We've had airport police and two city squads ask for the same thing: a tracked bomb disposal robot with an arm and a claw that can take a suspect bag off a terminal floor, or out of a car, while the operator stays well back. I think we can sell 30 a year. It has to carry 25 kg at full reach on slopes up to 8 degrees, and 35 kg held in close. I want the claw at least 1 m ahead of the tracks and 2 m up, and able to take things 200 mm thick. Without the arm, keep it under 1.2 m long and 750 mm wide for vans and doors, with 70 mm under the belly. Ready to work it should weigh less than 180 kg. It should do 3 km/h with nothing in the claw and run 3 hours on a charge.

It works outdoors in rain and dirt. It has to carry the squads' two disruptors, which have 36 mm barrels and kick with up to 15 kN, one shot at a time. They fire them from their own exploder, so keep that apart from our wiring. Control is by radio, or by cable with every transmitter silent. After an emergency stop the operator still needs pictures. If it dies out there, they drag it home on a rope. Batteries and fuses must be reachable without taking the arm off.

Aim for 25,000 euros in parts and labour, with no big tooling bill. We have the usual special-vehicle workshop: machining, sheet metal, welding, paint and an electronics bench. Outside firms can cast, mould, forge, extrude, cut gears or populate boards for us. Tell me plainly where it's tight.

## Design

**What the claw's load does to the machine**

1. **Reach and moments.** The lower arm is 640 mm long, and the boom puts the jaw tips 1,183 to 1,483 mm beyond the elbow. With the lower arm at its lowest, 10° up, and the boom level, the shoulder sees 25 × 9.81 × 2.113 = 518 N m at full reach, or 35 × 9.81 × 1.813 = 622 N m drawn in. The arm's own weight adds about 340 N m, by estimate.

2. **Why the boom telescopes.** A fixed long boom is simpler. But with 25 kg at full reach and no steel on the tail, the centre of mass would lie, by estimate, only 57 mm behind the front axle: 186 kg × 0.057 = 10.6 kg m of margin. Ten more kilos, 1.30 m ahead of that axle, take 13 kg m, so 35 kg would tip it. Even with the steel's 9.4 × 0.875 = 8.2 kg m, (18.8 − 13) / 205 = 28 mm would be left, and it would tip at 4.8°. A 300 mm telescope solves this: drawn in, 35 kg lies 1.00 m ahead of that axle, which leaves (18.8 + 25 × 1.30 − 35 × 1.00) / 205 = 80 mm, and it tips at about 13°.

3. **Shoulder at the tail, no turret.** The shoulder stands 455 mm behind the middle axle, so the hull counterweights the load. A 9.4 kg steel plate, screwed to the tail hatch, helps it. A turret would need a bearing for nearly 1,000 N m, a drive and another slip ring. The tracks can already turn the whole robot on the spot.

**Tracks without a mould**

4. **Running gear.** Moulded tracks need a tool, which 60 tracks a year won't repay at this price. I use conveyor belting, cut and joined by a hinged fastener, with bonded cleats and riveted C45 guides. On each side it runs round three bought 4.10/3.50-6 tyres, whose air tensions it.

5. **Drive.** Each side has a 500 W motor with a 25:1 gearbox and a 13:26 chain, so 50:1 in all. That gives 1.6 × 50 × 0.75 = 60 N m lasting, 150 N m peak, and 60 rpm. At the belt's 158 mm radius this is 0.99 m/s. Turning on the spot with 25 kg and the tail's steel needs 0.8 × 1,913 N × 0.72 m / 4 = 275 N m, or 82 N m a side, within the peak.

6. **Axles.** If the front pair takes all the weight, each wheel carries 0.96 kN, plus 1.8 kN of belt pull: 2.04 kN together. The overhang makes this 4.5 kN on the outer 6205 bearing, whose static rating is 7.8 kN.

**A hull that takes the lift thrust and sheds rain**

7. **Material.** The hull is laser-cut and folded 5052 sheet, with 6 mm walls and a 4 mm belly. It is about 21 kg with covers and rails; steel of the same thickness would add some 40 kg and break the mass limit. Castings would need patterns.

8. **Shoulder lift.** A geared shoulder motor would need a costly reducer. Two self-locking 3.5 kN actuators act on a 203 mm lever at the lowest position: 7 × 203 = 1,420 N m, against about 960.

9. **Floor beam.** Each actuator pushes down with up to 2.62 kN, 94 mm from its wall: 246 N m. An 8 mm web, 55 mm high, takes this at 61 MPa even alone, against 96 MPa beside a weld in 6061. The floor bar and belly help it.

10. **Water.** The actuators pass through deck slots. A chute below leads rain to a sump with six 11 mm drains. The hull's lids close on foam, with metal stops that set its squeeze.

**Arm, wrist and eyes**

11. **Elbow.** One 10 kN actuator has an 81 mm lever with the lower arm at 10° and the boom level, so 810 N m. The load needs 406 N m and the boom about 130. At the straight end the lever is 61 mm, still 610 N m. Both pivots use 20 mm stainless shafts in bronze bushes.

12. **Telescope.** A 50 × 3 mm 6061 tube slides on acetal pads that stay at least 235 mm apart. At full reach the load bends it by 245 N × 0.683 m = 167 N m, or 20 MPa. The load puts 1.67 kN on the pads in all; at a friction of 0.2 they resist with 0.33 kN, against the actuator's 1.5 kN.

13. **Wrist.** A 35 kg load on the 143 mm jaw needs 49 N m in pitch; the self-locking worm gives 6.7 × 30 × 0.4 = 80. With the jaw square to the boom, roll needs 343 N × 0.157 m = 54 N m and has 70. The grip has the same motor and gears, and its 80 N m gives 560 N at the tips. The upper jaw's hub then sees 560 × 100 / 512 = 109 MPa at its neck, against 355 in S355, and the right lower finger, if it takes all, 560 × 112 / 1,640 = 38 MPa, against 240. The teeth's M5 screws take 1.1 kN each in shear, against about 3.5.

14. **Camera head.** The part that tilts weighs about 1.9 kg, some 0.13 m off its axis: 2.4 N m, against 4.5. Pan has 3 N m against up to 2.2 with the boom steeply down.

15. **Disruptors.** Each breech stands on a 10 mm floor with a 24 mm hole for its leads: 15,000 N / 565 mm² = 27 MPa. A heel and three M8 10.9 bolts pass the kick to a 15 mm front plate, and welded strips carry it back. The leads run from a reel to the squad's exploder and never meet our circuits.

**Power, silence and stop**

16. **Batteries.** Two 12 V, 50 Ah lead batteries hold 1,200 Wh; 300 W for 3 hours uses 900. Lithium is lighter, but costs more, and here low weight in the hull helps.

17. **Stop and silence.** The stop opens the contactor and both track brakes' feeds. Radio, video and the head's lamps are fed ahead of the contactor and stay on. Converters at full load, the contactor's coil and the lamps take 46 + 5 + 16 = 67 W there, or 2.8 A. A 3 A fuse would leave too little in hand, so it is 5 A. A link in the tether's plug cuts power to both transmitters and puts video on the cable.

18. **Cables.** Three coiled cords cross the telescope; slip rings serve roll and pan. The arm unplugs at three sockets in the rear cover.

**Making 30 a year**

- Laser and brake: hull sheets, covers, trays, track guides. Their shapes stay flat or simply folded.
- Saw, laser and weld: 6061 arm and boom, from stock tube and plate; bush seats are reamed after welding.
- Lathe and mill: axles, hubs, housings, worm cases, tool clamp.
- Saw, drill and tap: the tail's steel, from 200 × 30 mm flat bar.
- Cut flat: foam gaskets and track belts.
- Outside: two populated circuit boards.
- Bought: motors, actuators, gear sets, bearings, chains, sprockets, wheels, batteries, cameras, radios, slip rings.

**Order of assembly and service**

1. Weld the hull: floor beam first, then sump, side walls and bulkhead.
2. Fit axles, idlers, motors and chains, then the shoulder cheeks and front battery.
3. Fit power shelf, electronics and rear battery, then the tail hatch with its steel; wire the hull, then add the chute and lift actuators.
4. Close the front deck and rear cover; pin on the lower arm.
5. Fit rails, wheels and tracks; inflate the tyres; close the nose.
6. Fit the boom with its slide, then claw and camera head. Wire the arm and close the service openings.

For service, the front battery is under the nose lid, the rear one slides out through the tail, behind a hatch that weighs 10 kg with its steel, and the fuse block is under a deck panel that comes off with the arm pinned on.

**Check against the brief**

- 25 kg at full reach on 8°: holds by estimate. Without the steel on the tail it would tip at atan(57/336) = 9.6°, or at 8° with the load's centre 70 mm beyond the jaw tips, which is too thin with a bomb in the claw. The steel, 875 mm behind the front axle, gives (10.6 + 8.2) / 195 = 96 mm and atan(96/336) = 15.9°; to tip it at 8°, the load's centre must lie 380 mm beyond the tips. The disruptors, which hang ahead of that axle, aren't in this sum; it must be redone with their mass. The controller must hold it to 0.8 m/s on the level and 0.4 m/s facing down 8°; that firmware is still to be written. To be tested.
- 35 kg close in: the joints carry it with its centre at the jaw tips. Hanging from the grip alone, it needs a friction of 343 / (2 × 560) = 0.31, so the hold is to be tested. With the grip held to 400 N it would need 0.43, which leaves too little in hand.
- Reach ahead: met, 1.12 m beyond the tracks.
- Off the floor: met. With the lower arm at 10° and the boom drawn in and about 31° down, the jaw tips touch it some 0.68 m ahead of the tracks.
- Out of a car: not shown. The arm has to be laid out against the doors and boots of common cars, then tried.
- Reach up: met, 2.4 m with the boom at its 60° limit.
- Grip: missed for a hard box 200 mm thick. The tips open to 250 mm, but at 200 mm the jaws' faces stand 89° apart and push the box outward. Holding it takes a friction of tan 44.5° = 0.98, so it will slip: both jaws need rubber pads that swivel flat onto it. Their pivots, stops and room in the closed claw have to be worked out, so that they still seat a pipe, and the hold on the box is then to be tested.
- Length and width: met, 1,088 mm over tracks and rails, and 650 mm.
- Ground clearance: met, 82 mm under the motor screws.
- Mass: the pieces add up to about 170 kg, with the steel on the tail. That leaves 10 kg for two disruptors and their firing lead, so under 180 isn't shown: the squads must give us their mass. Weigh the first one.
- Speed: met unladen, 3.6 km/h.
- Run time: 3 hours at 300 W by calculation. Lead batteries give less than their rating at this current and in the cold: little more than the 75% needed when new and warm, and less in frost. The mean draw has to be worked out, and lithium taken if it doesn't fit; then to be tested.
- Disruptors: the barrels fit 36.4 mm bores. The kick is to be tested: I estimate 94 MPa along the strips' seams, against 96 allowed. That is too close for an estimate, so wider or thicker strips must come first.
- Separate firing, radio silence, and pictures after a stop: met by the circuit. The head's lamps stay on after a stop too, as in the dark its picture would go black without them.
- Radio range, rain and dirt, and dragging home by the tow eye: to be tested. The spring brakes stay shut on a dead robot, so the rope must skid it with 0.8 × 170 × 9.81 = 1,330 N. That is too much by hand: it needs a brake release, or a winch if the squads have one.
- Batteries and fuses with the arm on: met with the lower arm raised to 34°. If it stops at its lowest, it hangs close over the deck, and its actuators lock it there. A way to raise it without power has to be worked out, and access there is to be tested.
- Cost: not costed. Sheet, stock tube, cut belting, lead batteries and bought actuators serve it, but quotes and workshop hours must be added up against the 25,000 euros before release.
- Also open: the jaw motors are short for 60 W with gearbox and encoder, so a supplier must confirm them.

The swivelling pads and the stronger strips aren't in the model below yet. I won't release it before they are.

design.py (build123d, millimetres) builds the pieces and their assembly, and ends with product, the parts list, where each made piece names the folder of its shop programs. Its other words: bodies: what moves as one, the first standing still; joins: how the copies of a body hold; joints: a tree, each at 0 in the pose drawn; stops: copies that meet at the end of a range; loops: pins that close a linkage; couples: gears, screws, belts and cables; rolls: how it runs on the floor; springs: their two ends; order: each copy with the way it comes from, and how far; show: about six seconds of the product at work; along: threaded on before the wire is fixed; carries: the load of its use; yearly: how many are made in a year; spec: the ratings, loads, sizes and flows of such a product; drives: what moves each axis; tools: tool points with their payload; harnesses: wires and cables with their ends, holds and runs, cut to length; tolerances: datums, sizes and fits that matter, by piece. Part 1 of 6:

FILE: design.py
"""Tracked bomb disposal robot: six chain-driven wheels in two riveted tracks, a two-link arm with a telescopic boom, a claw and a camera head.
The nose points to -x. In the frames of arm, boom, jaws and head, x runs toward the claw and y to the robot's left."""

import math
from contextlib import contextmanager

from build123d import *


ARM_RISE, BOOM_DIP, HEAD_DIP = 34, 6.5, 4.5  # the head's dip is from the boom
CLAW_DIP, GRIP_OPEN = 68, 22  # the lower jaw's gripping face below the boom; between the two gripping faces

# Wheels and tracks
AXLE_PITCH, AXLE_Z, GAUGE = 360, 175, 265  # GAUGE: from the middle of the robot to the middle of a track
AXLES = (-AXLE_PITCH, 0, AXLE_PITCH)
TYRE_R, TYRE_W, RIM_D, RIM_W, RIM_T = 155, 100, 175, 84, 1.5  # 4.10/3.50-6
TYRE_SQUEEZE = 3  # the belt is 19 mm shorter than the way round the free tyres, and flattens their crowns to TYRE_R
WHEEL_PCD, WHEEL_PILOT, VALVE_AT, VALVE_LEAN, VALVE_D = 100, 45, (67.25, 8.75), 49, 8
BELT_W, BELT_T, BELT_GAP, STATIONS, SPLICE_ANGLE = 120, 6, 6, 37, 32
CLEAT_FOOT, CLEAT_TOP, CLEAT_H, CLEAT_END = 26, 16, 14, 20  # CLEAT_END: slope of its ends
GUIDE_W, GUIDE_SPAN, GUIDE_LEG, GUIDE_T, GUIDE_BEND = 18, 112, 62, 2, 3
RIVET_YS, RIVET_HOLE = (-42, -14, 14, 42), 6.2

# Hull
NOSE_X, TAIL_X, HULL_Y, WALL = -455, 495, 160, 6
BELLY_Z, BELLY_T, BELLY_R = 88, 4, 6
NOSE_Z, NOSE_SLOPE, DECK_Z, DECK_T, STEP_X, TOP_Z = 257, 15, 340, 3, 250, 394
INNER_Y, FLOOR_Z = HULL_Y - WALL, BELLY_Z + BELLY_T
SLOPE_L = (DECK_Z - NOSE_Z) / math.sin(math.radians(NOSE_SLOPE))
DECK_X = NOSE_X + SLOPE_L * math.cos(math.radians(NOSE_SLOPE))
BULKHEAD_Z, COVER_T, LID_SKIRT = 325, 3, 19
FOAM_T, GASKET_T, STOP_D = 3, 2, 12  # the gaskets' foam as cut, and as squeezed down to its stop washers
DECK_SEAT = DECK_Z - GASKET_T
BLOCK, BLOCK_L = 15, 30  # tapped blocks welded to the walls
BLOCK_Y = INNER_Y - BLOCK / 2
DECK_SCREWS, CHUTE_SCREW, COVER_SCREWS, LID_SCREW = (-115, 150, 225), 60, (280, 402), 295
COVER_END_SCREWS = [(STEP_X + WALL + BLOCK / 2, 40), *[(TAIL_X + BLOCK / 2, y) for y in (-62, 62)]]
COVER_HOLES = [(x, y) for x in COVER_SCREWS for y in (-BLOCK_Y, BLOCK_Y)] + COVER_END_SCREWS
DECK_SLOT, DECK_SLOT_W = (-22, 175), 54
DECK_SEAM, SEAM_LAP = 78, 10  # lies on the splash chute's ears, and the deck's seal runs on under it
SERVICE_XS, SERVICE_Y, SERVICE_LAP, SMALL_STOP_D = (287, 373), 118, 16, 8  # the opening in the rear cover
SERVICE_SCREWS = [(x, k * (SERVICE_Y + SERVICE_LAP / 2)) for x in (SERVICE_XS[0] - SERVICE_LAP / 2, SERVICE_XS[1] + SERVICE_LAP / 2) for k in (-1, 0, 1)]
HATCH_Y, HATCH_ZS, HATCH_LAP, HATCH_EDGE, HATCH_LIP = 107, (106, 295), 12, 131, 16  # the opening in the tail
HATCH_SCREWS = [(y, z) for y in (-120, 120) for z in (121, 201, 281)]
WEIGHT_SIZE, WEIGHT_T, WEIGHT_SCREWS = 200, 30, [(y, z) for y in (-80, 80) for z in (125, 225)]  # the steel on the tail hatch
COWL_AT, COWL_L, COWL_W, COWL_ANGLE = 228, 112, 120, 40
COWL_SEAM, COWL_PLATE_T = 48, 1.5
CAMERA_AT, CAMERA_W, CAMERA_L, CAMERA_SCREWS = 72, 56, 50, [(42, -18), (42, 18)]
CAMERA_CABLE, LID_PADS = 32, [(38, -135), (82, -135)]
LATCH_Y, LATCH_RIVETS, KEEPER_Z = 105, (210, 224), 245
TOW_Z, TOW_SIZE, TOW_T, TOW_ROD, TOW_EYE, TOW_LEG = 157, (184, 94), 5, 10, 50, 26
TOW_BOLTS = [(y, z) for y in (-70, 70) for z in (-20, 14)]
TOW_RIVETS = [(y, z) for y in (-79, 0, 79) for z in (-38, 38)]
MICROPHONE = (138, 164)
POST_X, POST, POST_L, POST_FOOT_Z, STRUT_X, STRUT_Z = -172, 25, 160, 280, 505, 447
RAIL, RAIL_Y, RAIL_FRONT, RAIL_REAR, RAIL_RISE, EYE_INSET = 20, 300, 865, 45, 3.4, 18  # the ends are measured from the rear strut
RAIL_EYES = (EYE_INSET - RAIL_FRONT, RAIL_REAR - EYE_INSET)
FOOT_SIZE, FOOT_T, FOOT_HOLES = (72, 44), 6, 25
HORN_BRACKET, HORN_SHELF_Z, HORN_SCREWS = (290, 380), 409, [(308, 366), (362, 366)]
HORN_AT, HORN_Z, HORN_D, HORN_FOOT = (352, -235), 487, 128, 14
ANTENNA_AT, ANTENNA_TIP = (364, -184), 963
SIDE_GROMMETS = [(325, 335), (364, 335)]

# Inside the hull
HOUSING_PILOT, HOUSING_PCD, HOUSING_FLANGE, HOUSING_END = 62, 80, 96, 228
AXLE_D, AXLE_START, OUTER_BEARING, COLLAR_D, HUB_START, HUB_END = 25, 102, 201, 32, 230, 272  # places along the axle, from the middle of the robot
JOURNAL_D, SEAL_D, SEAL_AT, SEAL_LEAD = AXLE_D + 0.01, 35, 218, 4
AXLE_END, CLIP_T, HUB_WASHER = HUB_END + 27, 1.2, 6
SPROCKET_L, TOOTH_W, CHAIN_PITCH, ROLLER_D, CHAIN_PLAY, LINK_T = 24, 7.2, 12.7, 8.5, 0.2, 2.8  # ISO 606 08B
INNER_CHAIN, OUTER_CHAIN = INNER_Y - 2 * SPROCKET_L, INNER_Y - SPROCKET_L
KEYS = [(130, 40), (249, 32)]  # middle and length; DIN 6885 A 8 x 7
MOTOR_AT, MOTOR_Y, MOTOR_DROP, MOTOR_SHIFT = (233, 185), 48, 45, 3
MOTOR_FEET = [(x, y) for x in (-30, 30) for y in (-24, 24)]
MOTOR_BOLTS = [(MOTOR_AT[0] + x, k * MOTOR_Y + y) for k in (-1, 1) for x, y in MOTOR_FEET]
BED_START, BED_T = 185, 12
AXLE_TEETH, DRIVE_TEETH, MOTOR_TEETH, IDLER_TEETH = 19, 26, 13, 13
IDLER_XS, IDLER_Z, IDLER_SLOT = (-AXLE_PITCH / 2, AXLE_PITCH / 2), 136.5, (129, 176)  # set for a new chain; at the slot's top it has taken up 20 mm more
IDLER_BORE, IDLER_W, IDLER_NECK, IDLER_FLATS, IDLER_TIP = 12, 10, 16, 13, HULL_Y + 20
BATTERY, BATTERY_XS, TERMINAL, TERMINAL_H, FUSE_STUD = (166, 197, 171), (-321, 377), (60, 65), 3, (28, 0, 16)
RECESS, BATTERY_PLAY, BATTERY_PAD, PAD_GAP = (52, 54, 15), 1.5, 8, 5.5  # seats and pads take a case that is 2 mm over or under
SKID, SKID_XS, SKID_Y, DRAWER_END, DRAWER_TABS = 15, (306, 470), 62, 488, [(300, 316), (420, 460)]
STRAP_W, STRAP_T, STRAP_HOLE, STRAP_END = 30, 2, 99, 108
BATTERY_ZS, SEAT_Y = (FLOOR_Z + STRAP_T, FLOOR_Z + SKID + STRAP_T), BATTERY[1] / 2 + BATTERY_PLAY + STRAP_T
BATTERY_TOP, BATTERY_BACK, TERMINAL_TOP = BATTERY_ZS[1] + BATTERY[2], BATTERY_XS[1] + BATTERY[0] / 2, BATTERY[2] - RECESS[2] + TERMINAL_H
DRAWER_FRONT = BATTERY_BACK - BATTERY[0] - STRAP_T
SHELF, SHELF_Z, SHELF_EARS = (95, 245), 250, (115, 185)
TRAY, TRAY_Z, TRAY_EARS = (335, 487), 300, (352, 430)
SHELF_Y = INNER_Y - BLOCK - 1
CONTROLLER_AT, CONTACTOR_AT, FUSES_AT, RADIO_AT = (195, 0), (195, -103), (175, 103), (410, -107)
CONTROLLER_FEET = [(x, y) for x in (-35, 35) for y in (-60, 60)]
MOTOR_TERMINALS, TERMINAL_PITCH = (4, 24, 33), 12
CONTACTOR_FEET, FUSE_FEET, RADIO_FEET = [(-36, 0), (36, 0)], [(-58, 0), (58, 0)], [(-30, -24), (30, 24)]
CONTROL_BOARD, CONTROL_AT, BOARD_T, STANDOFF = (140, 200), (411, 32), 1.6, 10
CONTROL_HOLES = [(x, y) for x in (-64, 64) for y in (-94, 0, 94)]
PANEL_Z, ISOLATOR_Y, TETHER_Y, STOP_Y, CHARGE_AT = 369, -12, 115, -100, (134, 243)
CHUTE_TOP, CHUTE_L, CHUTE_Y, CHUTE_T, CHUTE_SLOPE, CHUTE_EAR = (186, 326), 290, 97, 1.5, 33, 60
SUMP_BACK, SUMP_Y, SUMP_T, SUMP_HS = -52, 99, 2, (28, 74)
FLOOR_BAR_BACK, FLOOR_BAR_T, FLOOR_BAR_END = -140, 10, 25  # outside the sump it narrows to its end
WEB_X, WEB_T, WEB_HS = -201, 8, (30, 55)  # the sump's front is the floor bar's web: its rear face at the middle; its height at the walls and between the actuators
WEB_SWEEP, WEB_BEND = 7, 40  # it passes behind the battery's strap, and ahead of the front idlers
SUMP_DRAIN, SUMP_DRAINS = 11, [(x, y) for x in (-121, -63) for y in (-80, 0, 80)]
DRAINS = [(x, y) for x in (-230, -25) for y in (-90, 90)]
MOUNT_H, LID_MOUNT, YOKE_MOUNT = 5, (190, 0), (1046, 0, 93)
COVER_SOCKETS = [(405, y) for y in (-5, 35, 80)]

# Lower arm
SHOULDER, ARM_L, ARM_Y, ARM_T = (455, 450), 640, 125, 15  # ARM_Y: inner face of a side
CHEEK_T, CHEEK_BOLTS = 10, [(x, z) for x in (402, 470) for z in (282, 360)]
DOWEL_D, CHEEK_DOWELS = 8, [(402, 305), (470, 337)]
PIVOT_D, PIVOT_BORE, PIVOT_PLAY, BUSH_D, BUSH_L, BUSH_FLANGE, PIVOT_TUBE = 20, 12, 0.04, 25, 25, 2.6, 44
ARM_BOSS, ELBOW_PIVOT_TUBE = 68, 48  # the elbow's tube passes the actuator's moment to the sides
BUSH_BORE = PIVOT_D + 0.04  # E6 to ISO 4379, which the press closes to H8
PIVOT_GAP, PIVOT_SHIM, SHAFT_OVER = 5, 2.2, (3, 10)  # shims fill what the weldments leave; the shaft stands out of the left and the right plate
SHOULDER_HALF, ELBOW_HALF = HULL_Y - PIVOT_GAP, 143
LOCK_SLOT, LOCK_FLAT, LOCK_SCREWS = BELLY_T + 0.2, 7, [(22, -12), (22, 12)]  # axle holder after DIN 15058
LOCK_ANGLES = {"Shoulder": -90, "Elbow": 50}  # in each plate's side view
CROSS_AT, CROSS = (225, 42), 40
LIFT_FOOT, LIFT_PIN, LIFT_Y, LIFT_RANGE = (-170, 122), 250, 60, (10, 120)
LIFT_TUBE, LIFT_ROD = 455, 28
COLLAR_TURN = 45  # the collars' ears slant down, as the elbow actuator's gear case passes between them
PIN_D, TANG, LUG_T, LUG_GAP = 12, 20, 8, 21
TRUNNION, TRUNNION_Y, TRUNNION_T = (540, -75), 38.5, 12
TRUNNION_D, TRUNNION_SOCKET, TRUNNION_GROOVE = 16, 18, 27  # the socket's floor and the groove are measured from the actuator's middle
TRUNNION_BORE = TRUNNION_D + 0.05  # the press closes it by 0.024, which leaves 0.056 on the pin
ELBOW_PIN, ELBOW_RANGE, ELBOW_TUBE, ELBOW_ROD = (308, -47), (-105, 5), 160, 25
VIDEO_BOX, VIDEO_AT, VIDEO_WALL, TIE = (150, 134, 100), (230, 50), 3, 10
VIDEO_BOLTS, TRANSMITTER_FEET = (-45, 45), [(40, -20), (40, 20)]

# Boom
BOOM_Z, BOOM_BASE, BOOM_RAIL, BOOM_RAIL_Y = 65, 35, 35, 102.5  # heights above the elbow: of the slide's axis, of the underside of rails and guide
BOOM_TAIL, BOOM_FRONT, FRONT_T, FLOOR_T, PLATE_T, RAIL_WALL = -235, 625, 15, 12, 6, 5
BOOM_Y, SLEEVE_D = BOOM_RAIL_Y + BOOM_RAIL / 2, 10
DOUBLER_T, DOUBLER_LOW = 8, 16
STRIP_T, GUIDE_STRIP_WS, RAIL_STRIP_WS, STRIP_FLARE = 6, (22, 46), (18, 30), (530, 605)  # widths at the boom's floor and at the front plate
GUIDE, GUIDE_ENDS, SLIDE, SLIDE_ENDS, TUBE_WALL = 60, (230, 780), 50, (295, 895), 3
STROKE, EXTENDED = 300, 55
GUIDE_PORT, GUIDE_COVER = 680, (56, 44)
GUIDE_SCREWS = [(GUIDE_PORT + x, z) for x in (-22, 22) for z in (-16, 16)]
FLOOR_ENDS, NOSE_BLOCK, NOSE_ENDS = (225, 400), 76, (740, 820)
PAD_XS, PAD_D, PAD_T, PAD_SPIGOT, PAD_SHIM = (320, 800), 30, 1.5, 10, 0.4  # the tail's pads are shimmed to the guide's bore as welded
NOSE_PAD, NOSE_PAD_PITCH, PAD_PLAY = 20, 1.5, 0.05  # the nose's pads are screwed in to the slide, and locked
PAD_LOCK_PCD = (NOSE_BLOCK + GUIDE) / 2 - TUBE_WALL
PUSH_Y, PUSH_Z, PUSH_FOOT, PUSH_EYE, PUSH_ROD, CLEVIS_L = -58, 54, 140, 863, 20, 25
ANCHOR_W, ANCHOR_X, ANCHOR_SCREWS = 30, PUSH_FOOT - CLEVIS_L - 15, (-8, 8)
COLLAR_X, COLLAR_T = PUSH_EYE + CLEVIS_L, 8
CORDS = [(28, 116), (-46, 114), (-46, 16)]
CLAMP_SIZE, CLAMP_Y, CLAMP_BORES, CLAMP_BOLTS = (55, 165, 55), 37.5, (0, 88), [(35, 17), (85, 17), (4, 14)]  # the inner bolt is as large as the others
BARREL_BORE, BARREL_LEAD, GUSSET_Y = 36.4, 1, -20  # GUSSET_Y: its face toward the inner barrel
CLAMP_POCKET, POCKET_YS, POCKET_ZS, CLAMP_STEP = 52, [(-41.5, -21.5), (21.5, 66.5)], (-51, -5), 26
BREECH_HOLE, BREECH_WALL, HEEL_YS, HEEL_TOP, HEEL_WINDOW = 24, 10, (36, 79), 82, (43, 73, 6, 74)
CLAW_CAMERA, REFLECTOR = (56, 64), (104, 50)
BOX_ENDS, BOX_YS, BOX_H, BOX_WALL = (215, 415), (36, 132), 42, 3
BOX_Z, BOX_BOLTS = BOOM_BASE + BOOM_RAIL, (238, 392)
BOX_SCREWS = [(x, y) for x in (BOX_ENDS[0] + 6, BOX_ENDS[1] - 6) for y in (BOX_YS[0] + 6, BOX_YS[1] - 6)]
ARM_BOARD, ARM_BOARD_AT, ARM_BOARD_Z = (130, 84), (315, 84), 9
ARM_BOARD_HOLES = [(-56, -37.5), (-37, 37.5), (56, -37.5), (56, 37.5)]
BOX_PORTS, PORT_Z, BOX_VENT = (60, 76, 92, 108), 15, (339, 32)
REEL_AT, REEL_D, REEL_Y, REEL_BLOCK_T = (-110, 74), 100, 148, 4
DRAG_T, WAVE_FREE, WAVE_GAP, REEL_SHOULDER = 2, 1, 0.6, 35  # the reel's friction washers and wave washer
REEL_W = REEL_SHOULDER - 2 * DRAG_T - WAVE_GAP

# Wrist and claw
WRIST, MOTOR_SLANT = (1095, 51), 35
ROLL_D, ROLL_NOSE, ROLL_END, ROLL_BEARING, ROLL_FLANGE_T = 20, 54, 966, 941, 12
ROLL_STAGE, ROLL_STAGE_L, ROLL_PCD, TAB_SCREW, SLIP_RING_L = 76, 26, 88, 937.5, 39  # the gearhead's square last stage lies ahead of the collar
ROLL_MOTOR_D, ROLL_PILOT, ROLL_FLATS, ROLL_FLATS_L = 42, 40, 14, 21
YOKE_ENDS, YOKE_YS, YOKE_PIN = (1020, 1054), (-20, 30), 1036
YOKE_TAB, WRIST_CAMERA = (1026, 1034), (0, -13)
GEAR_R, GEAR_FACES, GEAR_MID, GEAR_TAIL, MOTOR_FACE = 41, (30, 68), 50, -35, 41  # the faces and the middle are measured from the claw's middle
MODULE, WHEEL_TEETH, WHEEL_W, WORM_D, WORM_HALF, WORM_BORE, WORM_FLAT = 2, 30, 20, 24, 19, 10, 4
WORM_OFFSET, MOTOR_FLANGE, GREASE_PLUGS = (MODULE * WHEEL_TEETH + WORM_D) / 2, 5, [(15, 45), (-5, 45)]
WHEEL_OUTSIDE, WORM_SHIM = MODULE * (WHEEL_TEETH + 3), 1
WHEEL_ROOM, GEAR_FLOOR, COVER_PCD = WHEEL_OUTSIDE + 2, 39, 75
COVER_ANGLES = (45, 135, 195, 255, 315)
GEAR_MOTOR_SCREWS = [(WORM_OFFSET + y, GEAR_MID + z) for y in (-22, 22) for z in (-11, 11)]
YOKE_SCREWS, FINGER_PCD, FLANGE_PCD = [(62, 0), (50, -6), (20, 63)], 52, 38
JAW_REACH, JAW_BEND, JAW_Y, JAW_T, FINGER_Y = 143, 26, 42, 8, 21.5
TOOTH_SCREWS, FINGER_SPACER = [(104, 0), (117, 0)], (95, 0)
BITE_W, TOOTH_VEE, PAD_VEE = 20, (17, 4.5), (14, 2.5)  # width and depth of the vees that seat a pipe

# Camera head
PAN_X, TILT_Z, PAN_PCD, PAN_BOLTS, TABLE_TOP = -55, 122, 44, (-18, 18), 63
FORK_Y, FORK_W, FORK_T, FORK_SCREWS = 42, 34, 4, [(0, -17), (0, 17)]
HOOD_ENDS, HOOD_ZS, HOOD_Y, HOOD_T, HOOD_CHIN = (-98, 216), (36, 137), 80, 2, 52
HEAD_ENDS, HEAD_FLOOR, HOOD_SCREWS, HOOD_SCREW_Z = (-52, 162), 18, (-25, 45, 115), 54
LUG_Y, HEAD_LUG_T, LUG_SCREWS, TILT_SHAFT = 44, 10, (-13, 13), 8
ZOOM_FEET, LENS_Z, HEAD_GROMMET = [(90, 0), (130, 0)], 72, (45, -15)
SEAL_T, SEAL_W, SEAL_SQUEEZE = 10, 6, 1.9  # the hood's foam frames
LAMP_X, LAMP_Y, LAMP_D = 186, 35, 66
LAMP_LEADS = [(-LAMP_Y, 112), (LAMP_Y, 112)]

# Standard parts: pitch, and clearance hole; head diameter, head height, key
PITCH = {3: 0.5, 4: 0.7, 5: 0.8, 6: 1, 8: 1.25, 10: 1.5, 12: 1.75, 16: 2}
CLEAR = {3: 3.4, 4: 4.5, 5: 5.5, 6: 6.6, 8: 9, 10: 11}
HEADS = {
    "Cap screw": ("ISO4762", {3: (5.5, 3, 2.5), 4: (7, 4, 3), 5: (8.5, 5, 4), 6: (10, 6, 5), 8: (13, 8, 6), 10: (16, 10, 8)}),
    "Button screw": ("ISO7380", {3: (5.7, 1.65, 2), 4: (7.6, 2.2, 2.5), 5: (9.5, 2.75, 3), 6: (10.5, 3.3, 4), 8: (14, 4.4, 5)}),
    "Sunk screw": ("ISO10642", {4: (8.96, 2.48, 2.5), 5: (11.2, 3.1, 3), 6: (13.44, 3.72, 4), 8: (17.92, 4.96, 5)}),
    "Hex bolt": ("ISO4017", {6: (10, 4, 0), 8: (13, 5.3, 0), 10: (16, 6.4, 0)}),
}
NUTS = {5: (8, 4.7, 6.2), 6: (10, 5.2, 7), 8: (13, 6.8, 9.2), 10: (16, 8.4, 11.4), 12: (18, 10.8, 14.4), 16: (24, 14.8, 19.6)}
BEARINGS = {"6205": (25, 52, 15, 33.6), "3204": (20, 47, 20.6, 30), "6903": (17, 30, 7, 21.2), "6001": (12, 28, 8, 17.1), "7200": (10, 30, 9, 18)}
SEATS = {number: round(sizes[1] - 0.01, 2) for number, sizes in BEARINGS.items()}  # tight, as the housings are aluminium
WORM_SEAT = WORM_HALF + BEARINGS["7200"][2]
SINK = {4: 9, 5: 11.2, 6: 13.5, 8: 18}

X, Y, Z = Vector(1, 0, 0), Vector(0, 1, 0), Vector(0, 0, 1)
SIDES, CUT = (-1, 1), Mode.SUBTRACT


# Features

def polar(r, angle, x=0, y=0):
    return x + r * math.cos(math.radians(angle)), y + r * math.sin(math.radians(angle))


def circle_of(pcd, count=4, first=45, x=0, y=0):
    return [polar(pcd / 2, first + 360 * k / count, x, y) for k in range(count)]


def outline(corners, plane=Plane.XY):
    """A sketch through corners (x, y) or (x, y, radius)."""
    turning = sum(a[0] * b[1] - b[0] * a[1] for a, b in zip(corners, [*corners[1:], corners[0]]))
    with BuildSketch(plane) as sketch:
        Polygon(*[c[:2] for c in corners][::1 if turning > 0 else -1], align=None)
        for x, y, radius in [c for c in corners if len(c) > 2]:
            fillet(sketch.vertices().sort_by_distance((x, y, 0))[0], radius)
    return sketch.sketch


def rectangle(x0, x1, y0, y1, radius=0):
    return [(x, y, radius)[:3 if radius else 2] for x, y in ((x0, y0), (x1, y0), (x1, y1), (x0, y1))]


def tangents(circles):
    """From each circle (x, y, radius) to the next: the angle of the outward normal, the start and the end."""
    for a, b in zip(circles, [*circles[1:], circles[0]]):
        normal = math.degrees(math.atan2(b[1] - a[1], b[0] - a[0]) - math.acos((a[2] - b[2]) / math.dist(a[:2], b[:2])))
        yield normal, polar(a[2], normal, *a[:2]), polar(b[2], normal, *b[:2])


def wrapped(circles, plane=Plane.XY):
    """A sketch drawn tight round circles that are listed anticlockwise; one with a negative radius presses in from outside."""
    runs = list(tangents(circles))
    with BuildSketch(plane) as sketch:
        with BuildLine():
            for k, ((x, y, radius), (normal, start, end)) in enumerate(zip(circles, runs)):
                before = runs[k - 1][0]
                if radius > 0:
                    CenterArc((x, y), radius, before, (normal - before) % 360)
                elif radius < 0:
                    CenterArc((x, y), -radius, normal + 180, (before - normal) % 360)
                Line(start, end)
        make_face()
    return sketch.sketch


def slab(corners, start, end, plane=Plane.XY, mode=Mode.ADD):
    """An outline extruded from start to end along the plane's normal."""
    extrude(outline(corners, plane.offset(start)), end - start, dir=plane.z_dir, mode=mode)


def rounds(d, start, end, spots=((0, 0),), plane=Plane.XY, mode=Mode.ADD):
    """Cylinders from start to end along the plane's normal."""
    with BuildSketch(plane.offset(start)) as sketch:
        with Locations(*spots):
            Circle(d / 2)
    extrude(sketch.sketch, end - start, dir=plane.z_dir, mode=mode)


def holes(d, start, end, spots=((0, 0),), plane=Plane.XY):
    rounds(d, start, end, spots, plane, CUT)


def tapped(size, face, depth, spots=((0, 0),), plane=Plane.XY):
    """Blind threads from a face, drilled three pitches deeper; the depth has the sign of its way."""
    holes(size, face, face + depth, spots, plane)
    holes(round(size - PITCH[size], 1), face, face + depth + math.copysign(3 * PITCH[size], depth), spots, plane)


def turned(profile, plane=Plane.XY, spot=(0, 0), mode=Mode.ADD):
    """A profile (radius, height) revolved about the plane's normal through a spot."""
    origin = plane.from_local_coords(spot)
    revolve(outline(profile, Plane(origin, plane.x_dir, -plane.y_dir)), Axis(origin, plane.z_dir), mode=mode)


def sunk(size, face, depth, spots, plane=Plane.XY):
    """Countersunk clearance holes from a face."""
    cone = face + math.copysign((SINK[size] - CLEAR[size]) / 2, depth)
    for spot in spots:
        turned([(0, face), (SINK[size] / 2, face), (CLEAR[size] / 2, cone), (CLEAR[size] / 2, face + depth), (0, face + depth)], plane, spot, CUT)


def hexagon(flats, x=0, y=0):
    return circle_of(flats / math.cos(math.pi / 6), 6, 0, x, y)


def square(size, radius=0, x=0, y=0):
    return rectangle(x - size / 2, x + size / 2, y - size / 2, y + size / 2, radius)


def square_tube(size, wall, start, end, radius=0):
    """Stock tube along x."""
    slab(square(size, radius), start, end, Plane.YZ)
    slab(square(size - 2 * wall, max(radius - wall, 0)), start, end, Plane.YZ, CUT)


def folded(line, thickness, radius):
    """The section of sheet that lies to the left of a line, with its bends."""
    ways = [(Vector(b) - Vector(a)).normalized() for a, b in zip(line, line[1:])]
    near, far = [], []
    for point, before, after in zip(line, [ways[0], *ways], [*ways, ways[-1]]):
        other = Vector(point) + Z.cross(before + after) * (thickness / (1 + before.dot(after)))
        turn = before.cross(after).Z
        near.append((*point, radius + thickness * (turn > 0)) if turn else point)
        far.append((other.X, other.Y, radius + thickness * (turn < 0)) if turn else (other.X, other.Y))
    return near + far[::-1]


def both(xs, y):
    return [(x, side * y) for x in xs for side in SIDES]


def aim(point, way, across=None):
    """The place at a point with z along a way, and x across."""
    way = Vector(way)
    return Location(Plane(point, across or (Y if abs(way.X) > 0.9 else X), way))


def spot_in(frame, *point):
    return (frame * Pos(*point)).position


def way_in(frame, way):
    return spot_in(frame, *way) - frame.position


def upright(side, inner, thickness):
    """Stands a plate that is drawn in side view on one side, with its inner face so far from the middle."""
    return Pos(0, inner + thickness if side > 0 else -inner, 0) * Rot(90, 0, 0)


def strut(foot, eye, up):
    """The frame of an actuator: x from its foot to its eye."""
    way = (eye - foot).normalized()
    return Location(Plane(foot, way, up - way * up.dot(way)))


# Frames of the links
HULL = Location()
LID = Pos(NOSE_X, 0, NOSE_Z) * Rot(0, -NOSE_SLOPE, 0)
LID_TOP = GASKET_T + COVER_T
CHUTE = Pos(CHUTE_TOP[0], 0, CHUTE_TOP[1]) * Rot(0, -CHUTE_SLOPE, 0)
CAMERA = Pos(spot_in(LID, CAMERA_AT, 0, LID_TOP + COVER_T))
RAILS = Pos(STRUT_X, 0, STRUT_Z) * Rot(0, -RAIL_RISE, 0)
OUTRIGGER_AT = (POST_X - STRUT_X) / math.cos(math.radians(RAIL_RISE))
ARM = Pos(SHOULDER[0], 0, SHOULDER[1]) * Rot(0, ARM_RISE, 180)
BOOM = ARM * Pos(ARM_L, 0, 0) * Rot(0, ARM_RISE + BOOM_DIP, 0)
BORE = BOOM * Pos(0, 0, BOOM_Z)
SPINDLE = BORE * Location(Plane.YZ)
KNUCKLE = BOOM * Pos(WRIST[0], 0, WRIST[1])
GEARS = {side: KNUCKLE * Rot(0, MOTOR_SLANT, 0) * aim((0, 0, 0), Y * side, -X) for side in SIDES}  # x along the motor, z outward
LOWER_JAW = KNUCKLE * Rot(0, CLAW_DIP + JAW_BEND, 0)
UPPER_JAW = KNUCKLE * Rot(0, CLAW_DIP - GRIP_OPEN - JAW_BEND, 0)
BITE = KNUCKLE * Rot(0, CLAW_DIP, 0) * Pos(JAW_REACH, 0, 0)
PAN = BOOM * Pos(PAN_X, 0, 0)
HEAD = PAN * Pos(0, 0, TILT_Z) * Rot(0, HEAD_DIP, 0)
VIDEO = ARM * Pos(*VIDEO_AT, CROSS_AT[1] + CROSS / 2)
LIFTS = {side: strut(Vector(LIFT_FOOT[0], side * LIFT_Y, LIFT_FOOT[1]), spot_in(ARM, LIFT_PIN, -side * LIFT_Y, 0), Z) for side in SIDES}
JACK = strut(spot_in(ARM, TRUNNION[0], 0, TRUNNION[1]), spot_in(BOOM, ELBOW_PIN[0], 0, ELBOW_PIN[1]), Z)
PUSH = BOOM * Pos(PUSH_FOOT, PUSH_Y, PUSH_Z)


def lift_length(rise):
    return math.dist(LIFT_FOOT, polar(LIFT_PIN, 180 - rise, *SHOULDER))


def jack_length(bend):
    return math.dist(TRUNNION, polar(math.hypot(*ELBOW_PIN), bend + math.degrees(math.atan2(ELBOW_PIN[1], ELBOW_PIN[0])), ARM_L, 0))


LIFT_L, JACK_L, PUSH_L = lift_length(ARM_RISE), jack_length(-ARM_RISE - BOOM_DIP), PUSH_EYE - PUSH_FOOT
LIFT_CLOSED, LIFT_STROKE, JACK_CLOSED, JACK_STROKE, PUSH_CLOSED = 529, 400, 208, 210, PUSH_L - EXTENDED


# Hull

def hull_side(side):
    """Drawn in side view; z = 0 is the face toward +y."""
    with BuildPart() as plate:
        slab([(NOSE_X, BELLY_Z, BELLY_R + BELLY_T), (TAIL_X, BELLY_Z, BELLY_R + BELLY_T), (TAIL_X, TOP_Z), (STEP_X, TOP_Z), (STEP_X, DECK_SEAT), (DECK_X, DECK_SEAT), (DECK_X, DECK_Z), (NOSE_X, NOSE_Z)], 0, WALL)
        holes(HOUSING_PILOT + 0.3, 0, WALL, [(x, AXLE_Z) for x in AXLES])
        sunk(6, *((WALL, -WALL) if side > 0 else (0, WALL)), [spot for x in AXLES for spot in circle_of(HOUSING_PCD, x=x, y=AXLE_Z)])
        holes(CLEAR[10], 0, WALL, CHEEK_BOLTS)
        holes(DOWEL_D, 0, WALL, CHEEK_DOWELS)
        for x in IDLER_XS:  # between the tyres
            extrude(wrapped([(x, z, IDLER_FLATS / 2 + 0.15) for z in IDLER_SLOT]), WALL, dir=Z, mode=CUT)
        holes(CLEAR[6], 0, WALL, [(POST_X + k * FOOT_HOLES, POST_FOOT_Z) for k in SIDES])
        if side < 0:
            holes(12, 0, WALL, SIDE_GROMMETS)
            holes(CLEAR[6], 0, WALL, HORN_SCREWS)
    return plate.part


def make_left_hull_side():
    return hull_side(-1)


def make_right_hull_side():
    return hull_side(1)


HATCH_OPENING, SERVICE_OPENING = rectangle(-HATCH_Y, HATCH_Y, *HATCH_ZS, 5), rectangle(*SERVICE_XS, -SERVICE_Y, SERVICE_Y, 10)


def make_belly():
    with BuildPart() as belly:
        slab(folded([(NOSE_X, NOSE_Z + 0.5), (NOSE_X, BELLY_Z), (TAIL_X, BELLY_Z), (TAIL_X, TOP_Z)], BELLY_T, BELLY_R), -INNER_Y, INNER_Y, Plane.XZ)
        with BuildSketch(Plane.XY.offset(BELLY_Z)):  # the motors slide in these to tension their chains
            with Locations(*MOTOR_BOLTS):
                SlotCenterToCenter(2 * MOTOR_SHIFT, CLEAR[8])
        extrude(amount=BELLY_T, mode=CUT)
        holes(CLEAR[6], BELLY_Z, FLOOR_Z, DRAINS)
        holes(SUMP_DRAIN, BELLY_Z, FLOOR_Z, SUMP_DRAINS)
        holes(CLEAR[6], BELLY_Z, FLOOR_Z, [(BATTERY_XS[0] + k * STRAP_HOLE, 0) for k in SIDES])
        holes(CLEAR[8], NOSE_X, NOSE_X + BELLY_T, [(y, TOW_Z + z) for y, z in TOW_BOLTS], Plane.YZ)
        holes(4.2, NOSE_X, NOSE_X + BELLY_T, [(side * LATCH_Y, z) for side in SIDES for z in LATCH_RIVETS] + [(y, TOW_Z + z) for y, z in TOW_RIVETS], Plane.YZ)
        holes(12.5, NOSE_X, NOSE_X + BELLY_T, [MICROPHONE], Plane.YZ)
        holes(22.5, TAIL_X - BELLY_T, TAIL_X, [(STOP_Y, PANEL_Z), CHARGE_AT], Plane.YZ)  # IEC 60947-5-1 panel holes
        slab(HATCH_OPENING, TAIL_X - BELLY_T, TAIL_X, Plane.YZ, CUT)
        holes(8.7, TAIL_X - BELLY_T, TAIL_X, HATCH_SCREWS, Plane.YZ)
    return belly.part


def make_bulkhead():
    with BuildPart() as plate:
        slab(rectangle(-INNER_Y, INNER_Y, BULKHEAD_Z, TOP_Z), 0, WALL)
        holes(22.5, 0, WALL, [(ISOLATOR_Y, PANEL_Z), (TETHER_Y, PANEL_Z)])
    return plate.part


def make_screw_block():
    with BuildPart() as block:
        slab(rectangle(-BLOCK_L / 2, BLOCK_L / 2, -BLOCK / 2, BLOCK / 2), -BLOCK, 0)
        holes(6, -BLOCK, 0)
    return block.part


def web_face(y):
    return WEB_X - y * math.tan(math.radians(WEB_SWEEP))


def make_floor_bar():
    """From wall to wall. Welded to the sump's front, it makes an angle beam that carries the lift actuators' thrust to the hull's sides"""
    tip, middle, back = (x - LIFT_FOOT[0] for x in (web_face(INNER_Y), WEB_X, FLOOR_BAR_BACK))
    half = [(back, SUMP_Y), (tip + FLOOR_BAR_END, INNER_Y), (tip, INNER_Y)]
    with BuildPart() as bar:
        slab([*half, (middle, 0, WEB_BEND + WEB_T), *[(x, -y) for x, y in half[::-1]]], 0, FLOOR_BAR_T)
    return bar.part


def make_sump_wall():
    """Round the actuators' feet and the chute's lower end: what comes in by the deck's slots leaves by the belly. Here x is up and z forward"""
    length, bar, (low, high) = SUMP_BACK - web_face(SUMP_Y - SUMP_T), SUMP_BACK - FLOOR_BAR_BACK, SUMP_HS
    with BuildPart() as wall:
        slab(folded([(-SUMP_Y, length), (-SUMP_Y, 0), (SUMP_Y, 0), (SUMP_Y, length)], SUMP_T, SUMP_T), 0, high, Plane.YZ)
        slab([(high, 45), (high, length), (low, length), (low, 95)], -SUMP_Y, SUMP_Y, Plane.XZ, CUT)
        slab(rectangle(0, FLOOR_BAR_T, bar - 0.3, length), -SUMP_Y, SUMP_Y, Plane.XZ, CUT)
    return wall.part


def make_sump_front():
    """Shuts the sump, and runs on to both walls as the floor bar's web. Here x is up, and z forward from the left leg"""
    leg, (low, high) = INNER_Y / math.cos(math.radians(WEB_SWEEP)), WEB_HS
    with BuildPart() as front:
        slab(folded([(-leg, 0), (0, 0), polar(leg, 2 * WEB_SWEEP)], WEB_T, WEB_BEND), 0, high, Plane.YZ)
        for side, plane in zip(SIDES, (Plane.XY, Plane.XY.rotated((2 * WEB_SWEEP, 0, 0)))):
            slab([(high, side * LIFT_Y), (high, side * leg), (low, side * leg)], 0, WEB_T, plane, CUT)
    return front.part


def make_motor_bed():
    """Carries the motor chains' pull to both walls"""
    with BuildPart() as bed:
        slab(rectangle(BED_START, 2 * MOTOR_AT[0] - BED_START, -INNER_Y, INNER_Y, 3), 0, BED_T)
        holes(CLEAR[8] + 2 * MOTOR_SHIFT, 0, BED_T, MOTOR_BOLTS)
        slab(rectangle(MOTOR_AT[0] - 14, MOTOR_AT[0] + 14, -MOTOR_Y - 24, MOTOR_Y + 24, 8), 0, BED_T, mode=CUT)
    return bed.part


def clevis_lug(base):
    """A lug round a pin at the origin, standing on the line between two points."""
    with BuildPart() as lug:
        extrude(wrapped([(*base[0], 0), (*base[1], 0), (0, 0, 15)]), LUG_T, dir=Z)
        holes(PIN_D, 0, LUG_T)
    return lug.part


def make_floor_lug():
    return clevis_lug([(x, FLOOR_Z + FLOOR_BAR_T - LIFT_FOOT[1]) for x in (-28, 22)])


def make_nose_lid():
    half, rear = HULL_Y + 1 + COVER_T, SLOPE_L - 1
    front = -1 - COVER_T + LID_TOP * math.tan(math.radians(NOSE_SLOPE))
    with BuildPart() as lid:
        slab(folded([(half, LID_TOP - LID_SKIRT), (half, LID_TOP), (-half, LID_TOP), (-half, LID_TOP - LID_SKIRT)], COVER_T, COVER_T), 5, rear, Plane.YZ)
        slab(folded([(10, LID_TOP), (front, LID_TOP), polar(LID_SKIRT + 1, -90 - NOSE_SLOPE, front, LID_TOP)], COVER_T, COVER_T), 2 * COVER_T - half, half - 2 * COVER_T, Plane.XZ)
        holes(CLEAR[6], 0, LID_TOP, both([LID_SCREW], BLOCK_Y))
        holes(CLEAR[4], 0, LID_TOP, [(CAMERA_AT + x, y) for x, y in CAMERA_SCREWS])
        holes(14, 0, LID_TOP, [(CAMERA_AT + CAMERA_CABLE, 0)])
        for x in (26, 40, 54):  # battery vent under the cowl
            extrude(wrapped([(COWL_AT + x, -40, 3), (COWL_AT + x, 40, 3)]), LID_TOP, dir=Z, mode=CUT)
    return lid.part


def make_vent_cowl():
    half, root, apex = COWL_W / 2, -2 * HOOD_T - 1, 62
    depth = apex * math.tan(math.radians(COWL_ANGLE))
    with BuildPart() as cowl:
        slab(folded([(half, root - depth), (half, 0), (-half, 0), (-half, root - depth)], HOOD_T, HOOD_T), 0, COWL_L, Plane.YZ)
        slab([(0, 0), (0, root), (apex, root - depth), (COWL_L, root), (COWL_L, 0)], -half, half, Plane.XZ, Mode.INTERSECT)
    return cowl.part


def make_cowl_plate():
    with BuildPart() as plate:
        slab(rectangle(COWL_SEAM, COWL_L - 2, 5 - COWL_W / 2, COWL_W / 2 - 5, 2), 0, COWL_PLATE_T)
    return plate.part


def make_latch_keeper():
    with BuildPart() as keeper:
        slab(rectangle(-6, 6, 0, 8, 1), 0, 6)
    return keeper.part


def gasket(start, end, width, screws):
    with BuildPart() as frame:
        slab(rectangle(start, end, 2 - HULL_Y, HULL_Y - 2), GASKET_T - FOAM_T, GASKET_T)
        slab(rectangle(start + width, end - width, 1 - SHELF_Y, SHELF_Y - 1, 6), -FOAM_T, GASKET_T, mode=CUT)
        holes(STOP_D + 0.5, -FOAM_T, GASKET_T, screws)
    return frame.part


def make_lid_gasket():
    return gasket(1, SLOPE_L - 1, 8, both([LID_SCREW], BLOCK_Y))


def make_cover_gasket():
    return gasket(STEP_X, TAIL_X, 23, COVER_HOLES)


def make_deck_gasket():
    """Between the deck's rear edge and the bulkhead"""
    with BuildPart() as strip:
        slab(rectangle(-HULL_Y, HULL_Y, DECK_SEAT, DECK_Z + DECK_T + 1), -FOAM_T, 0)
    return strip.part


def make_splash_chute():
    """A trough under the deck's slots, with its two corners welded shut. Its sides and end press into the deck's seals, and it empties into the sump"""
    level, ears, bend = Plane(CHUTE.inverse()), (CHUTE_SCREW - CHUTE_EAR / 2, CHUTE_SCREW + CHUTE_EAR / 2), 2 * CHUTE_T
    side_view, end_view = Plane(level.origin, level.x_dir, -Y), Plane(level.origin, Y, level.x_dir)
    lip, inner, relief = (DECK_SEAT - CHUTE_TOP[1]) / math.cos(math.radians(CHUTE_SLOPE)), CHUTE_Y - CHUTE_T, DECK_SEAT - bend - 1
    with BuildPart() as chute:
        slab(folded([(-CHUTE_Y, 250), (-CHUTE_Y, 0), (CHUTE_Y, 0), (CHUTE_Y, 250)], CHUTE_T, CHUTE_T), -CHUTE_L, -bend - 0.5, Plane.YZ)
        slab(folded([(-10, 0), (0, 0), (0, lip)], CHUTE_T, CHUTE_T), bend + 0.5 - CHUTE_Y, CHUTE_Y - bend - 0.5, Plane.XZ)
        slab(rectangle(0.3 - inner, inner - 0.3, bend + 0.5, lip), -CHUTE_T, 0, Plane.YZ)
        for side in SIDES:
            slab(rectangle(side * inner, side * CHUTE_Y, bend + 0.5, 2 * lip), -10, 0, Plane.YZ)
        low = spot_in(CHUTE, -CHUTE_L, 0, 10)
        slab([(low.X, low.Z), (low.X, DECK_SEAT), (TAIL_X, DECK_SEAT), (TAIL_X, 2 * DECK_Z), (NOSE_X, 2 * DECK_Z), (NOSE_X, low.Z)], -HULL_Y, HULL_Y, side_view, CUT)
        slab(rectangle(ears[0] - CHUTE_T, ears[1] + CHUTE_T, relief, DECK_Z), -HULL_Y, HULL_Y, side_view, CUT)
        for side in SIDES:
            line = [(side * (INNER_Y - 0.5), DECK_SEAT), (side * inner, DECK_SEAT), (side * inner, relief - 10)]
            slab(folded(line[::side], CHUTE_T, CHUTE_T), *ears, end_view)
        holes(CLEAR[6], DECK_SEAT - CHUTE_T, DECK_SEAT, both([CHUTE_SCREW], BLOCK_Y), level)
    return chute.part


def make_lid_pad():
    with BuildPart() as pad:
        slab(rectangle(-16, 16, -11, 11, 4), 0, 6)
    return pad.part


FRONT_DECK, REAR_DECK = (DECK_X + 0.5, DECK_SEAM - 0.25), (DECK_SEAM + 0.25, STEP_X - GASKET_T)
LEDGE_END = DECK_X + 18


def deck_screws(ends):
    return both([x for x in (*DECK_SCREWS, CHUTE_SCREW) if ends[0] < x < ends[1]], BLOCK_Y)


def deck_panel(ends):
    with BuildPart() as deck:
        slab(rectangle(*ends, -HULL_Y, HULL_Y, 2), 0, DECK_T)
        for side in SIDES:
            slab(rectangle(*DECK_SLOT, side * LIFT_Y - DECK_SLOT_W / 2, side * LIFT_Y + DECK_SLOT_W / 2, 18), 0, DECK_T, mode=CUT)
        holes(CLEAR[6], 0, DECK_T, deck_screws(ends))
    return deck.part


def make_deck():
    return deck_panel(FRONT_DECK)


def make_fuse_panel():
    """The deck's rear half, over fuses, contactor and controller; it comes off with the actuators pinned."""
    return deck_panel(REAR_DECK)


def deck_seal(ends):
    """Under a panel: it lies on the hull's walls and on the chute's rim."""
    with BuildPart() as seal:
        slab(rectangle(*ends, 2 - HULL_Y, HULL_Y - 2), GASKET_T - FOAM_T, GASKET_T)
        slab(rectangle(*DECK_SLOT, -LIFT_Y - DECK_SLOT_W / 2, LIFT_Y + DECK_SLOT_W / 2, 12), -FOAM_T, GASKET_T, mode=CUT)
        slab(rectangle(DECK_X - 5, LEDGE_END + 1, -SHELF_Y, SHELF_Y), -FOAM_T, GASKET_T, mode=CUT)
        holes(STOP_D + 0.5, -FOAM_T, GASKET_T, deck_screws(ends))
    return seal.part


def make_deck_seal():
    return deck_seal((DECK_X, DECK_SEAM + SEAM_LAP))


def make_panel_seal():
    return deck_seal((DECK_SEAM + SEAM_LAP, STEP_X - FOAM_T))


def make_deck_ledge():
    """Carries the rear edge of the lid's gasket"""
    front = polar(16, 180 + NOSE_SLOPE, DECK_X, DECK_Z)
    with BuildPart() as ledge:
        slab(folded([(LEDGE_END, DECK_Z), (DECK_X, DECK_Z), front], COVER_T, COVER_T), -SHELF_Y, SHELF_Y, Plane.XZ)
    return ledge.part


def make_rear_cover():
    with BuildPart() as cover:
        slab(rectangle(STEP_X, TAIL_X + BLOCK, 0.5 - HULL_Y, HULL_Y - 0.5, 3), 0, COVER_T)
        holes(CLEAR[6], 0, COVER_T, COVER_HOLES)
        holes(12.5, 0, COVER_T, COVER_SOCKETS[:1])
        holes(16.5, 0, COVER_T, COVER_SOCKETS[1:])
        slab(SERVICE_OPENING, 0, COVER_T, mode=CUT)
        holes(5.4, 0, COVER_T, SERVICE_SCREWS)
    return cover.part


SERVICE_EDGE = rectangle(SERVICE_XS[0] - SERVICE_LAP, SERVICE_XS[1] + SERVICE_LAP, -SERVICE_Y - SERVICE_LAP, SERVICE_Y + SERVICE_LAP, 8)


def make_service_lid():
    """Over the control board's plugs and the rear battery's posts"""
    with BuildPart() as lid:
        slab(SERVICE_EDGE, GASKET_T, LID_TOP)
        holes(CLEAR[4], GASKET_T, LID_TOP, SERVICE_SCREWS)
    return lid.part


def make_service_gasket():
    with BuildPart() as frame:
        slab(SERVICE_EDGE, GASKET_T - FOAM_T, GASKET_T)
        slab(SERVICE_OPENING, -FOAM_T, GASKET_T, mode=CUT)
        holes(SMALL_STOP_D + 0.5, -FOAM_T, GASKET_T, SERVICE_SCREWS)
    return frame.part

def make_tail_hatch():
    """The rear battery slides out through the tail"""
    low, high, lip = HATCH_ZS[0] - HATCH_LAP - 2 * COVER_T, HATCH_ZS[1] + HATCH_LAP + 2 * COVER_T, GASKET_T + HATCH_LIP
    with BuildPart() as hatch:
        slab(folded([(low, lip), (low, GASKET_T), (high, GASKET_T), (high, lip)], COVER_T, COVER_T), -HATCH_EDGE, HATCH_EDGE, Plane.YZ)
        holes(CLEAR[6], GASKET_T, LID_TOP, HATCH_SCREWS)
        holes(38, GASKET_T, LID_TOP, [CHARGE_AT])
        holes(CLEAR[8], GASKET_T, LID_TOP, WEIGHT_SCREWS)
    return hatch.part


def make_tail_weight():
    """Counterweight to the load at full reach, sawn from flat bar"""
    with BuildPart() as weight:
        slab(square(WEIGHT_SIZE, y=sum(HATCH_ZS) / 2), LID_TOP, LID_TOP + WEIGHT_T)
        tapped(8, LID_TOP, 15, WEIGHT_SCREWS)
    return weight.part


def make_hatch_gasket():
    with BuildPart() as frame:
        slab(rectangle(-HATCH_EDGE, HATCH_EDGE, HATCH_ZS[0] - HATCH_LAP, HATCH_ZS[1] + HATCH_LAP, 3), GASKET_T - FOAM_T, GASKET_T)
        slab(HATCH_OPENING, -FOAM_T, GASKET_T, mode=CUT)
        holes(STOP_D + 0.5, -FOAM_T, GASKET_T, HATCH_SCREWS)
        holes(38, -FOAM_T, GASKET_T, [CHARGE_AT])
    return frame.part


def make_tow_plate():
    with BuildPart() as plate:
        slab(rectangle(-TOW_SIZE[0] / 2, TOW_SIZE[0] / 2, -TOW_SIZE[1] / 2, TOW_SIZE[1] / 2, 3), 0, TOW_T)
        holes(CLEAR[8], 0, TOW_T, TOW_BOLTS)
        holes(4.2, 0, TOW_T, TOW_RIVETS)
        holes(TOW_ROD + 0.2, 0, TOW_T, both([0], TOW_EYE / 2))
    return plate.part


def make_tow_eye():
    half = TOW_EYE / 2
    with BuildPart() as eye:
        rounds(TOW_ROD, 0, TOW_LEG, both([0], half))
        with BuildSketch(Plane.XY.offset(TOW_LEG)):
            with Locations((0, half)):
                Circle(TOW_ROD / 2)
        revolve(axis=Axis((0, 0, TOW_LEG), X), revolution_arc=180)
    return eye.part


def make_camera_foot():
    with BuildPart() as foot:
        slab(rectangle(-9, 61, -35, 35, 4), 0, COVER_T)
        holes(CLEAR[4], 0, COVER_T, CAMERA_SCREWS)
        holes(14, 0, COVER_T, [(CAMERA_CABLE, 0)])
    return foot.part


def make_nose_camera_case():
    sole = Plane.XY.rotated((0, -NOSE_SLOPE, 0))
    with BuildPart() as case:
        slab([(0, 0), (CAMERA_L, CAMERA_L * math.tan(math.radians(NOSE_SLOPE))), (CAMERA_L, CAMERA_W, 2), (0, CAMERA_W, 2)], -CAMERA_W / 2, CAMERA_W / 2, Plane.XZ)
        slab(square(44, 4.5, y=30), 0, 18, Plane.YZ, CUT)
        slab(square(24, 5.5, y=32), 0, 40, Plane.YZ, CUT)  # room for the lead
        tapped(4, 0, 8, CAMERA_SCREWS, sole)
        holes(12, 0, 18, [(CAMERA_CABLE, 0)], sole)
    return case.part


def make_rail_foot():
    with BuildPart() as foot:
        slab(rectangle(-FOOT_SIZE[0] / 2, FOOT_SIZE[0] / 2, -FOOT_SIZE[1] / 2, FOOT_SIZE[1] / 2, 5), 0, FOOT_T)
        holes(CLEAR[6], 0, FOOT_T, [(k * FOOT_HOLES, 0) for k in SIDES])
    return foot.part


def vented_tube(size, wall, length):
    with BuildPart() as tube:
        square_tube(size, wall, 0, length)
        holes(3.5, -size / 2, 0, [(length / 2, 0)])  # weld vent and drain
    return tube.part


def make_rail_post():
    with BuildPart() as post:
        square_tube(POST, 2, 0, POST_L)
    return post.part


def make_rail_outrigger():
    return vented_tube(RAIL, 2, RAIL_Y - RAIL / 2 - HULL_Y - FOOT_T - POST)


def make_rail_strut():
    return vented_tube(RAIL, 2, RAIL_Y - RAIL / 2 - HULL_Y - CHEEK_T - FOOT_T)


def make_side_rail():
    with BuildPart() as rail:
        square_tube(RAIL, 2, -RAIL_FRONT, RAIL_REAR)
        holes(CLEAR[5], -RAIL / 2, RAIL / 2, [(x, 0) for x in RAIL_EYES])
    return rail.part


def make_horn_bracket():
    with BuildPart() as bracket:
        slab(folded([(-HULL_Y, 352), (-HULL_Y, HORN_SHELF_Z), (HORN_AT[1] - 30, HORN_SHELF_Z)], BELLY_T, BELLY_R), *HORN_BRACKET, Plane.YZ)
        holes(CLEAR[6], HULL_Y, HULL_Y + BELLY_T, HORN_SCREWS, Plane.XZ)
        holes(CLEAR[5], HORN_SHELF_Z - BELLY_T, HORN_SHELF_Z, [(HORN_AT[0], HORN_AT[1] + k * HORN_FOOT) for k in SIDES])
        holes(12.5, HORN_SHELF_Z - BELLY_T, HORN_SHELF_Z, [ANTENNA_AT])
    return bracket.part


# Inside the hull

def make_axle_housing():
    bore, pilot, flange, lip = SEATS["6205"] / 2, HOUSING_PILOT / 2, HOUSING_FLANGE / 2, INNER_Y + BEARINGS["6205"][2]
    with BuildPart() as housing:
        turned([(bore + 0.5, INNER_Y), (pilot - 0.5, INNER_Y), (pilot, INNER_Y + 0.5), (pilot, HULL_Y), (flange, HULL_Y), (flange, HULL_Y + 10), (pilot + 3, HULL_Y + 10), (pilot, HULL_Y + 13),
                (pilot, HOUSING_END - 1), (pilot - 1, HOUSING_END), (bore + 0.5, HOUSING_END), (bore, HOUSING_END - 0.5), (bore, OUTER_BEARING), (bore - 3, OUTER_BEARING), (bore - 3, lip), (bore, lip), (bore, INNER_Y + 0.5)])
        holes(6, HULL_Y, HULL_Y + 10, circle_of(HOUSING_PCD))
    return housing.part


JOURNALS = [(at, at + BEARINGS["6205"][2]) for at in (INNER_Y, OUTER_BEARING)]
SEAL_LAND = (JOURNALS[1][1] + 1, HUB_START - SEAL_LEAD)


def make_axle():
    """Only the journals are tight in the bearings. The seal goes on last, over a 20 degree lead-in to DIN 3760."""
    r, journal, clip, shoulder = AXLE_D / 2 - 0.01, JOURNAL_D / 2, INNER_CHAIN - 0.2, HUB_END - 4
    (start, waist), (outer, collar) = JOURNALS
    with BuildPart() as axle:
        turned([(0, AXLE_START + 3.5), (2, AXLE_START), (r - 0.6, AXLE_START), (r, AXLE_START + 0.6), (r, clip - 1.3), (11.95, clip - 1.3), (11.95, clip), (r, clip),  # groove to DIN 471
                (r, start), (journal, start + 1.5), (journal, waist), (r, waist), (r, outer), (journal, outer), (journal, collar), (COLLAR_D / 2, collar),
                *[(SEAL_D / 2, z) for z in SEAL_LAND], (COLLAR_D / 2, HUB_START), (r, HUB_START), (r, shoulder - 0.6), (r - 0.6, shoulder),
                (6.5, shoulder), (6.5, shoulder + 4), (8, shoulder + 4), (8, AXLE_END - 1.5), (6.5, AXLE_END), (0, AXLE_END)])
        for middle, length in KEYS:
            extrude(wrapped([(0, middle + k * (length / 2 - 4), 4) for k in SIDES], Plane.YZ.offset(AXLE_D / 2 - 4)), 4, dir=X, mode=CUT)
    return axle.part


def make_wheel_hub():
    r, pilot, seat = AXLE_D / 2, WHEEL_PILOT / 2 - 0.1, GAUGE - RIM_T
    with BuildPart() as hub:
        turned([(r + 0.5, HUB_START), (pilot - 1, HUB_START), (pilot, HUB_START + 1), (pilot, seat - 15), (58, seat - 15), (59, seat - 14), (59, seat - 1), (58, seat), (pilot, seat),
                (pilot, HUB_END - 1), (pilot - 1, HUB_END), (r + 0.5, HUB_END), (r, HUB_END - 0.5), (r, HUB_START + 0.5)])
        slab(rectangle(0, r + 3.3, -4, 4), HUB_START, HUB_END, mode=CUT)  # keyway to DIN 6885
        holes(10, seat - 15, seat, circle_of(WHEEL_PCD))
        holes(25, seat - 15, seat, circle_of(82, first=0))
    return hub.part


def make_axle_spacer():
    r = AXLE_D / 2 + 0.05
    with BuildPart() as spacer:
        turned([(r + 0.5, 0), (20, 0), (20, SPROCKET_L - 1), (16.75, SPROCKET_L - 1), (16.75, SPROCKET_L), (r + 0.5, SPROCKET_L), (r, SPROCKET_L - 0.5), (r, 0.5)])
        slab(rectangle(0, AXLE_D / 2 + 3.3, -4, 4), 0, SPROCKET_L, mode=CUT)  # keyway to DIN 6885
    return spacer.part


def idler_groove(chain):
    return chain + (TOOTH_W - IDLER_W) / 2 - 1.35


def idler_post(chain):
    """Its flats slide in the wall's slot, and a nut outside clamps its flange to the wall."""
    r, groove, seat, neck = IDLER_BORE / 2 - 0.01, idler_groove(chain), chain + (TOOTH_W + IDLER_W) / 2, HULL_Y - 0.5
    with BuildPart() as post:
        turned([(0, groove - 3), (r - 1, groove - 3), (r, groove - 2), (r, groove), (4.5, groove), (4.5, groove + 1.15), (r, groove + 1.15),  # groove to DIN 6799
                (r, seat), (9, seat), (9, INNER_Y - 7), (11, INNER_Y - 5), (20, INNER_Y - 4), (20, INNER_Y), (IDLER_NECK / 2, INNER_Y), (IDLER_NECK / 2, neck),
                (4.8, neck), (4.8, neck + 3), (6, neck + 3), (6, IDLER_TIP - 1.2), (4.8, IDLER_TIP), (0, IDLER_TIP)])
        for side in SIDES:
            slab(rectangle(-10, 10, side * IDLER_FLATS / 2, side * 10), INNER_Y, neck, mode=CUT)
    return post.part


def make_front_idler_post():
    return idler_post(INNER_CHAIN)


def make_rear_idler_post():
    return idler_post(OUTER_CHAIN)


def make_slot_cover():
    """The idler nut's washer; it is turned end for end once the post is half way up its slot."""
    with BuildPart() as cover:
        slab(rectangle(-35, 51, -12, 12, 10), 0, COVER_T)
        holes(13, 0, COVER_T)
    return cover.part


def make_battery_runner():
    """Guides the rear battery's drawer, and stops it."""
    half, front = SEAT_Y + 0.5 + STRAP_T, DRAWER_FRONT - STRAP_T
    with BuildPart() as runner:
        slab(folded([(-half, 22), (-half, 0), (half, 0), (half, 22)], STRAP_T, STRAP_T), front + 3 * STRAP_T, SKID_XS[1] + 12, Plane.YZ)
        slab(folded([(front, 34), (front, 0), (front + 20, 0)], STRAP_T, STRAP_T), -90, 90, Plane.XZ)
        slab(rectangle(SKID_XS[0] - 3, SKID_XS[1] + 3, -SKID_Y - 24, SKID_Y + 24, 6), 0, STRAP_T, mode=CUT)
    return runner.part


def make_battery_skid():
    """Carries the drawer 1 mm above the hatch's sill."""
    with BuildPart() as skid:
        square_tube(SKID, 1.5, *SKID_XS)
    return skid.part
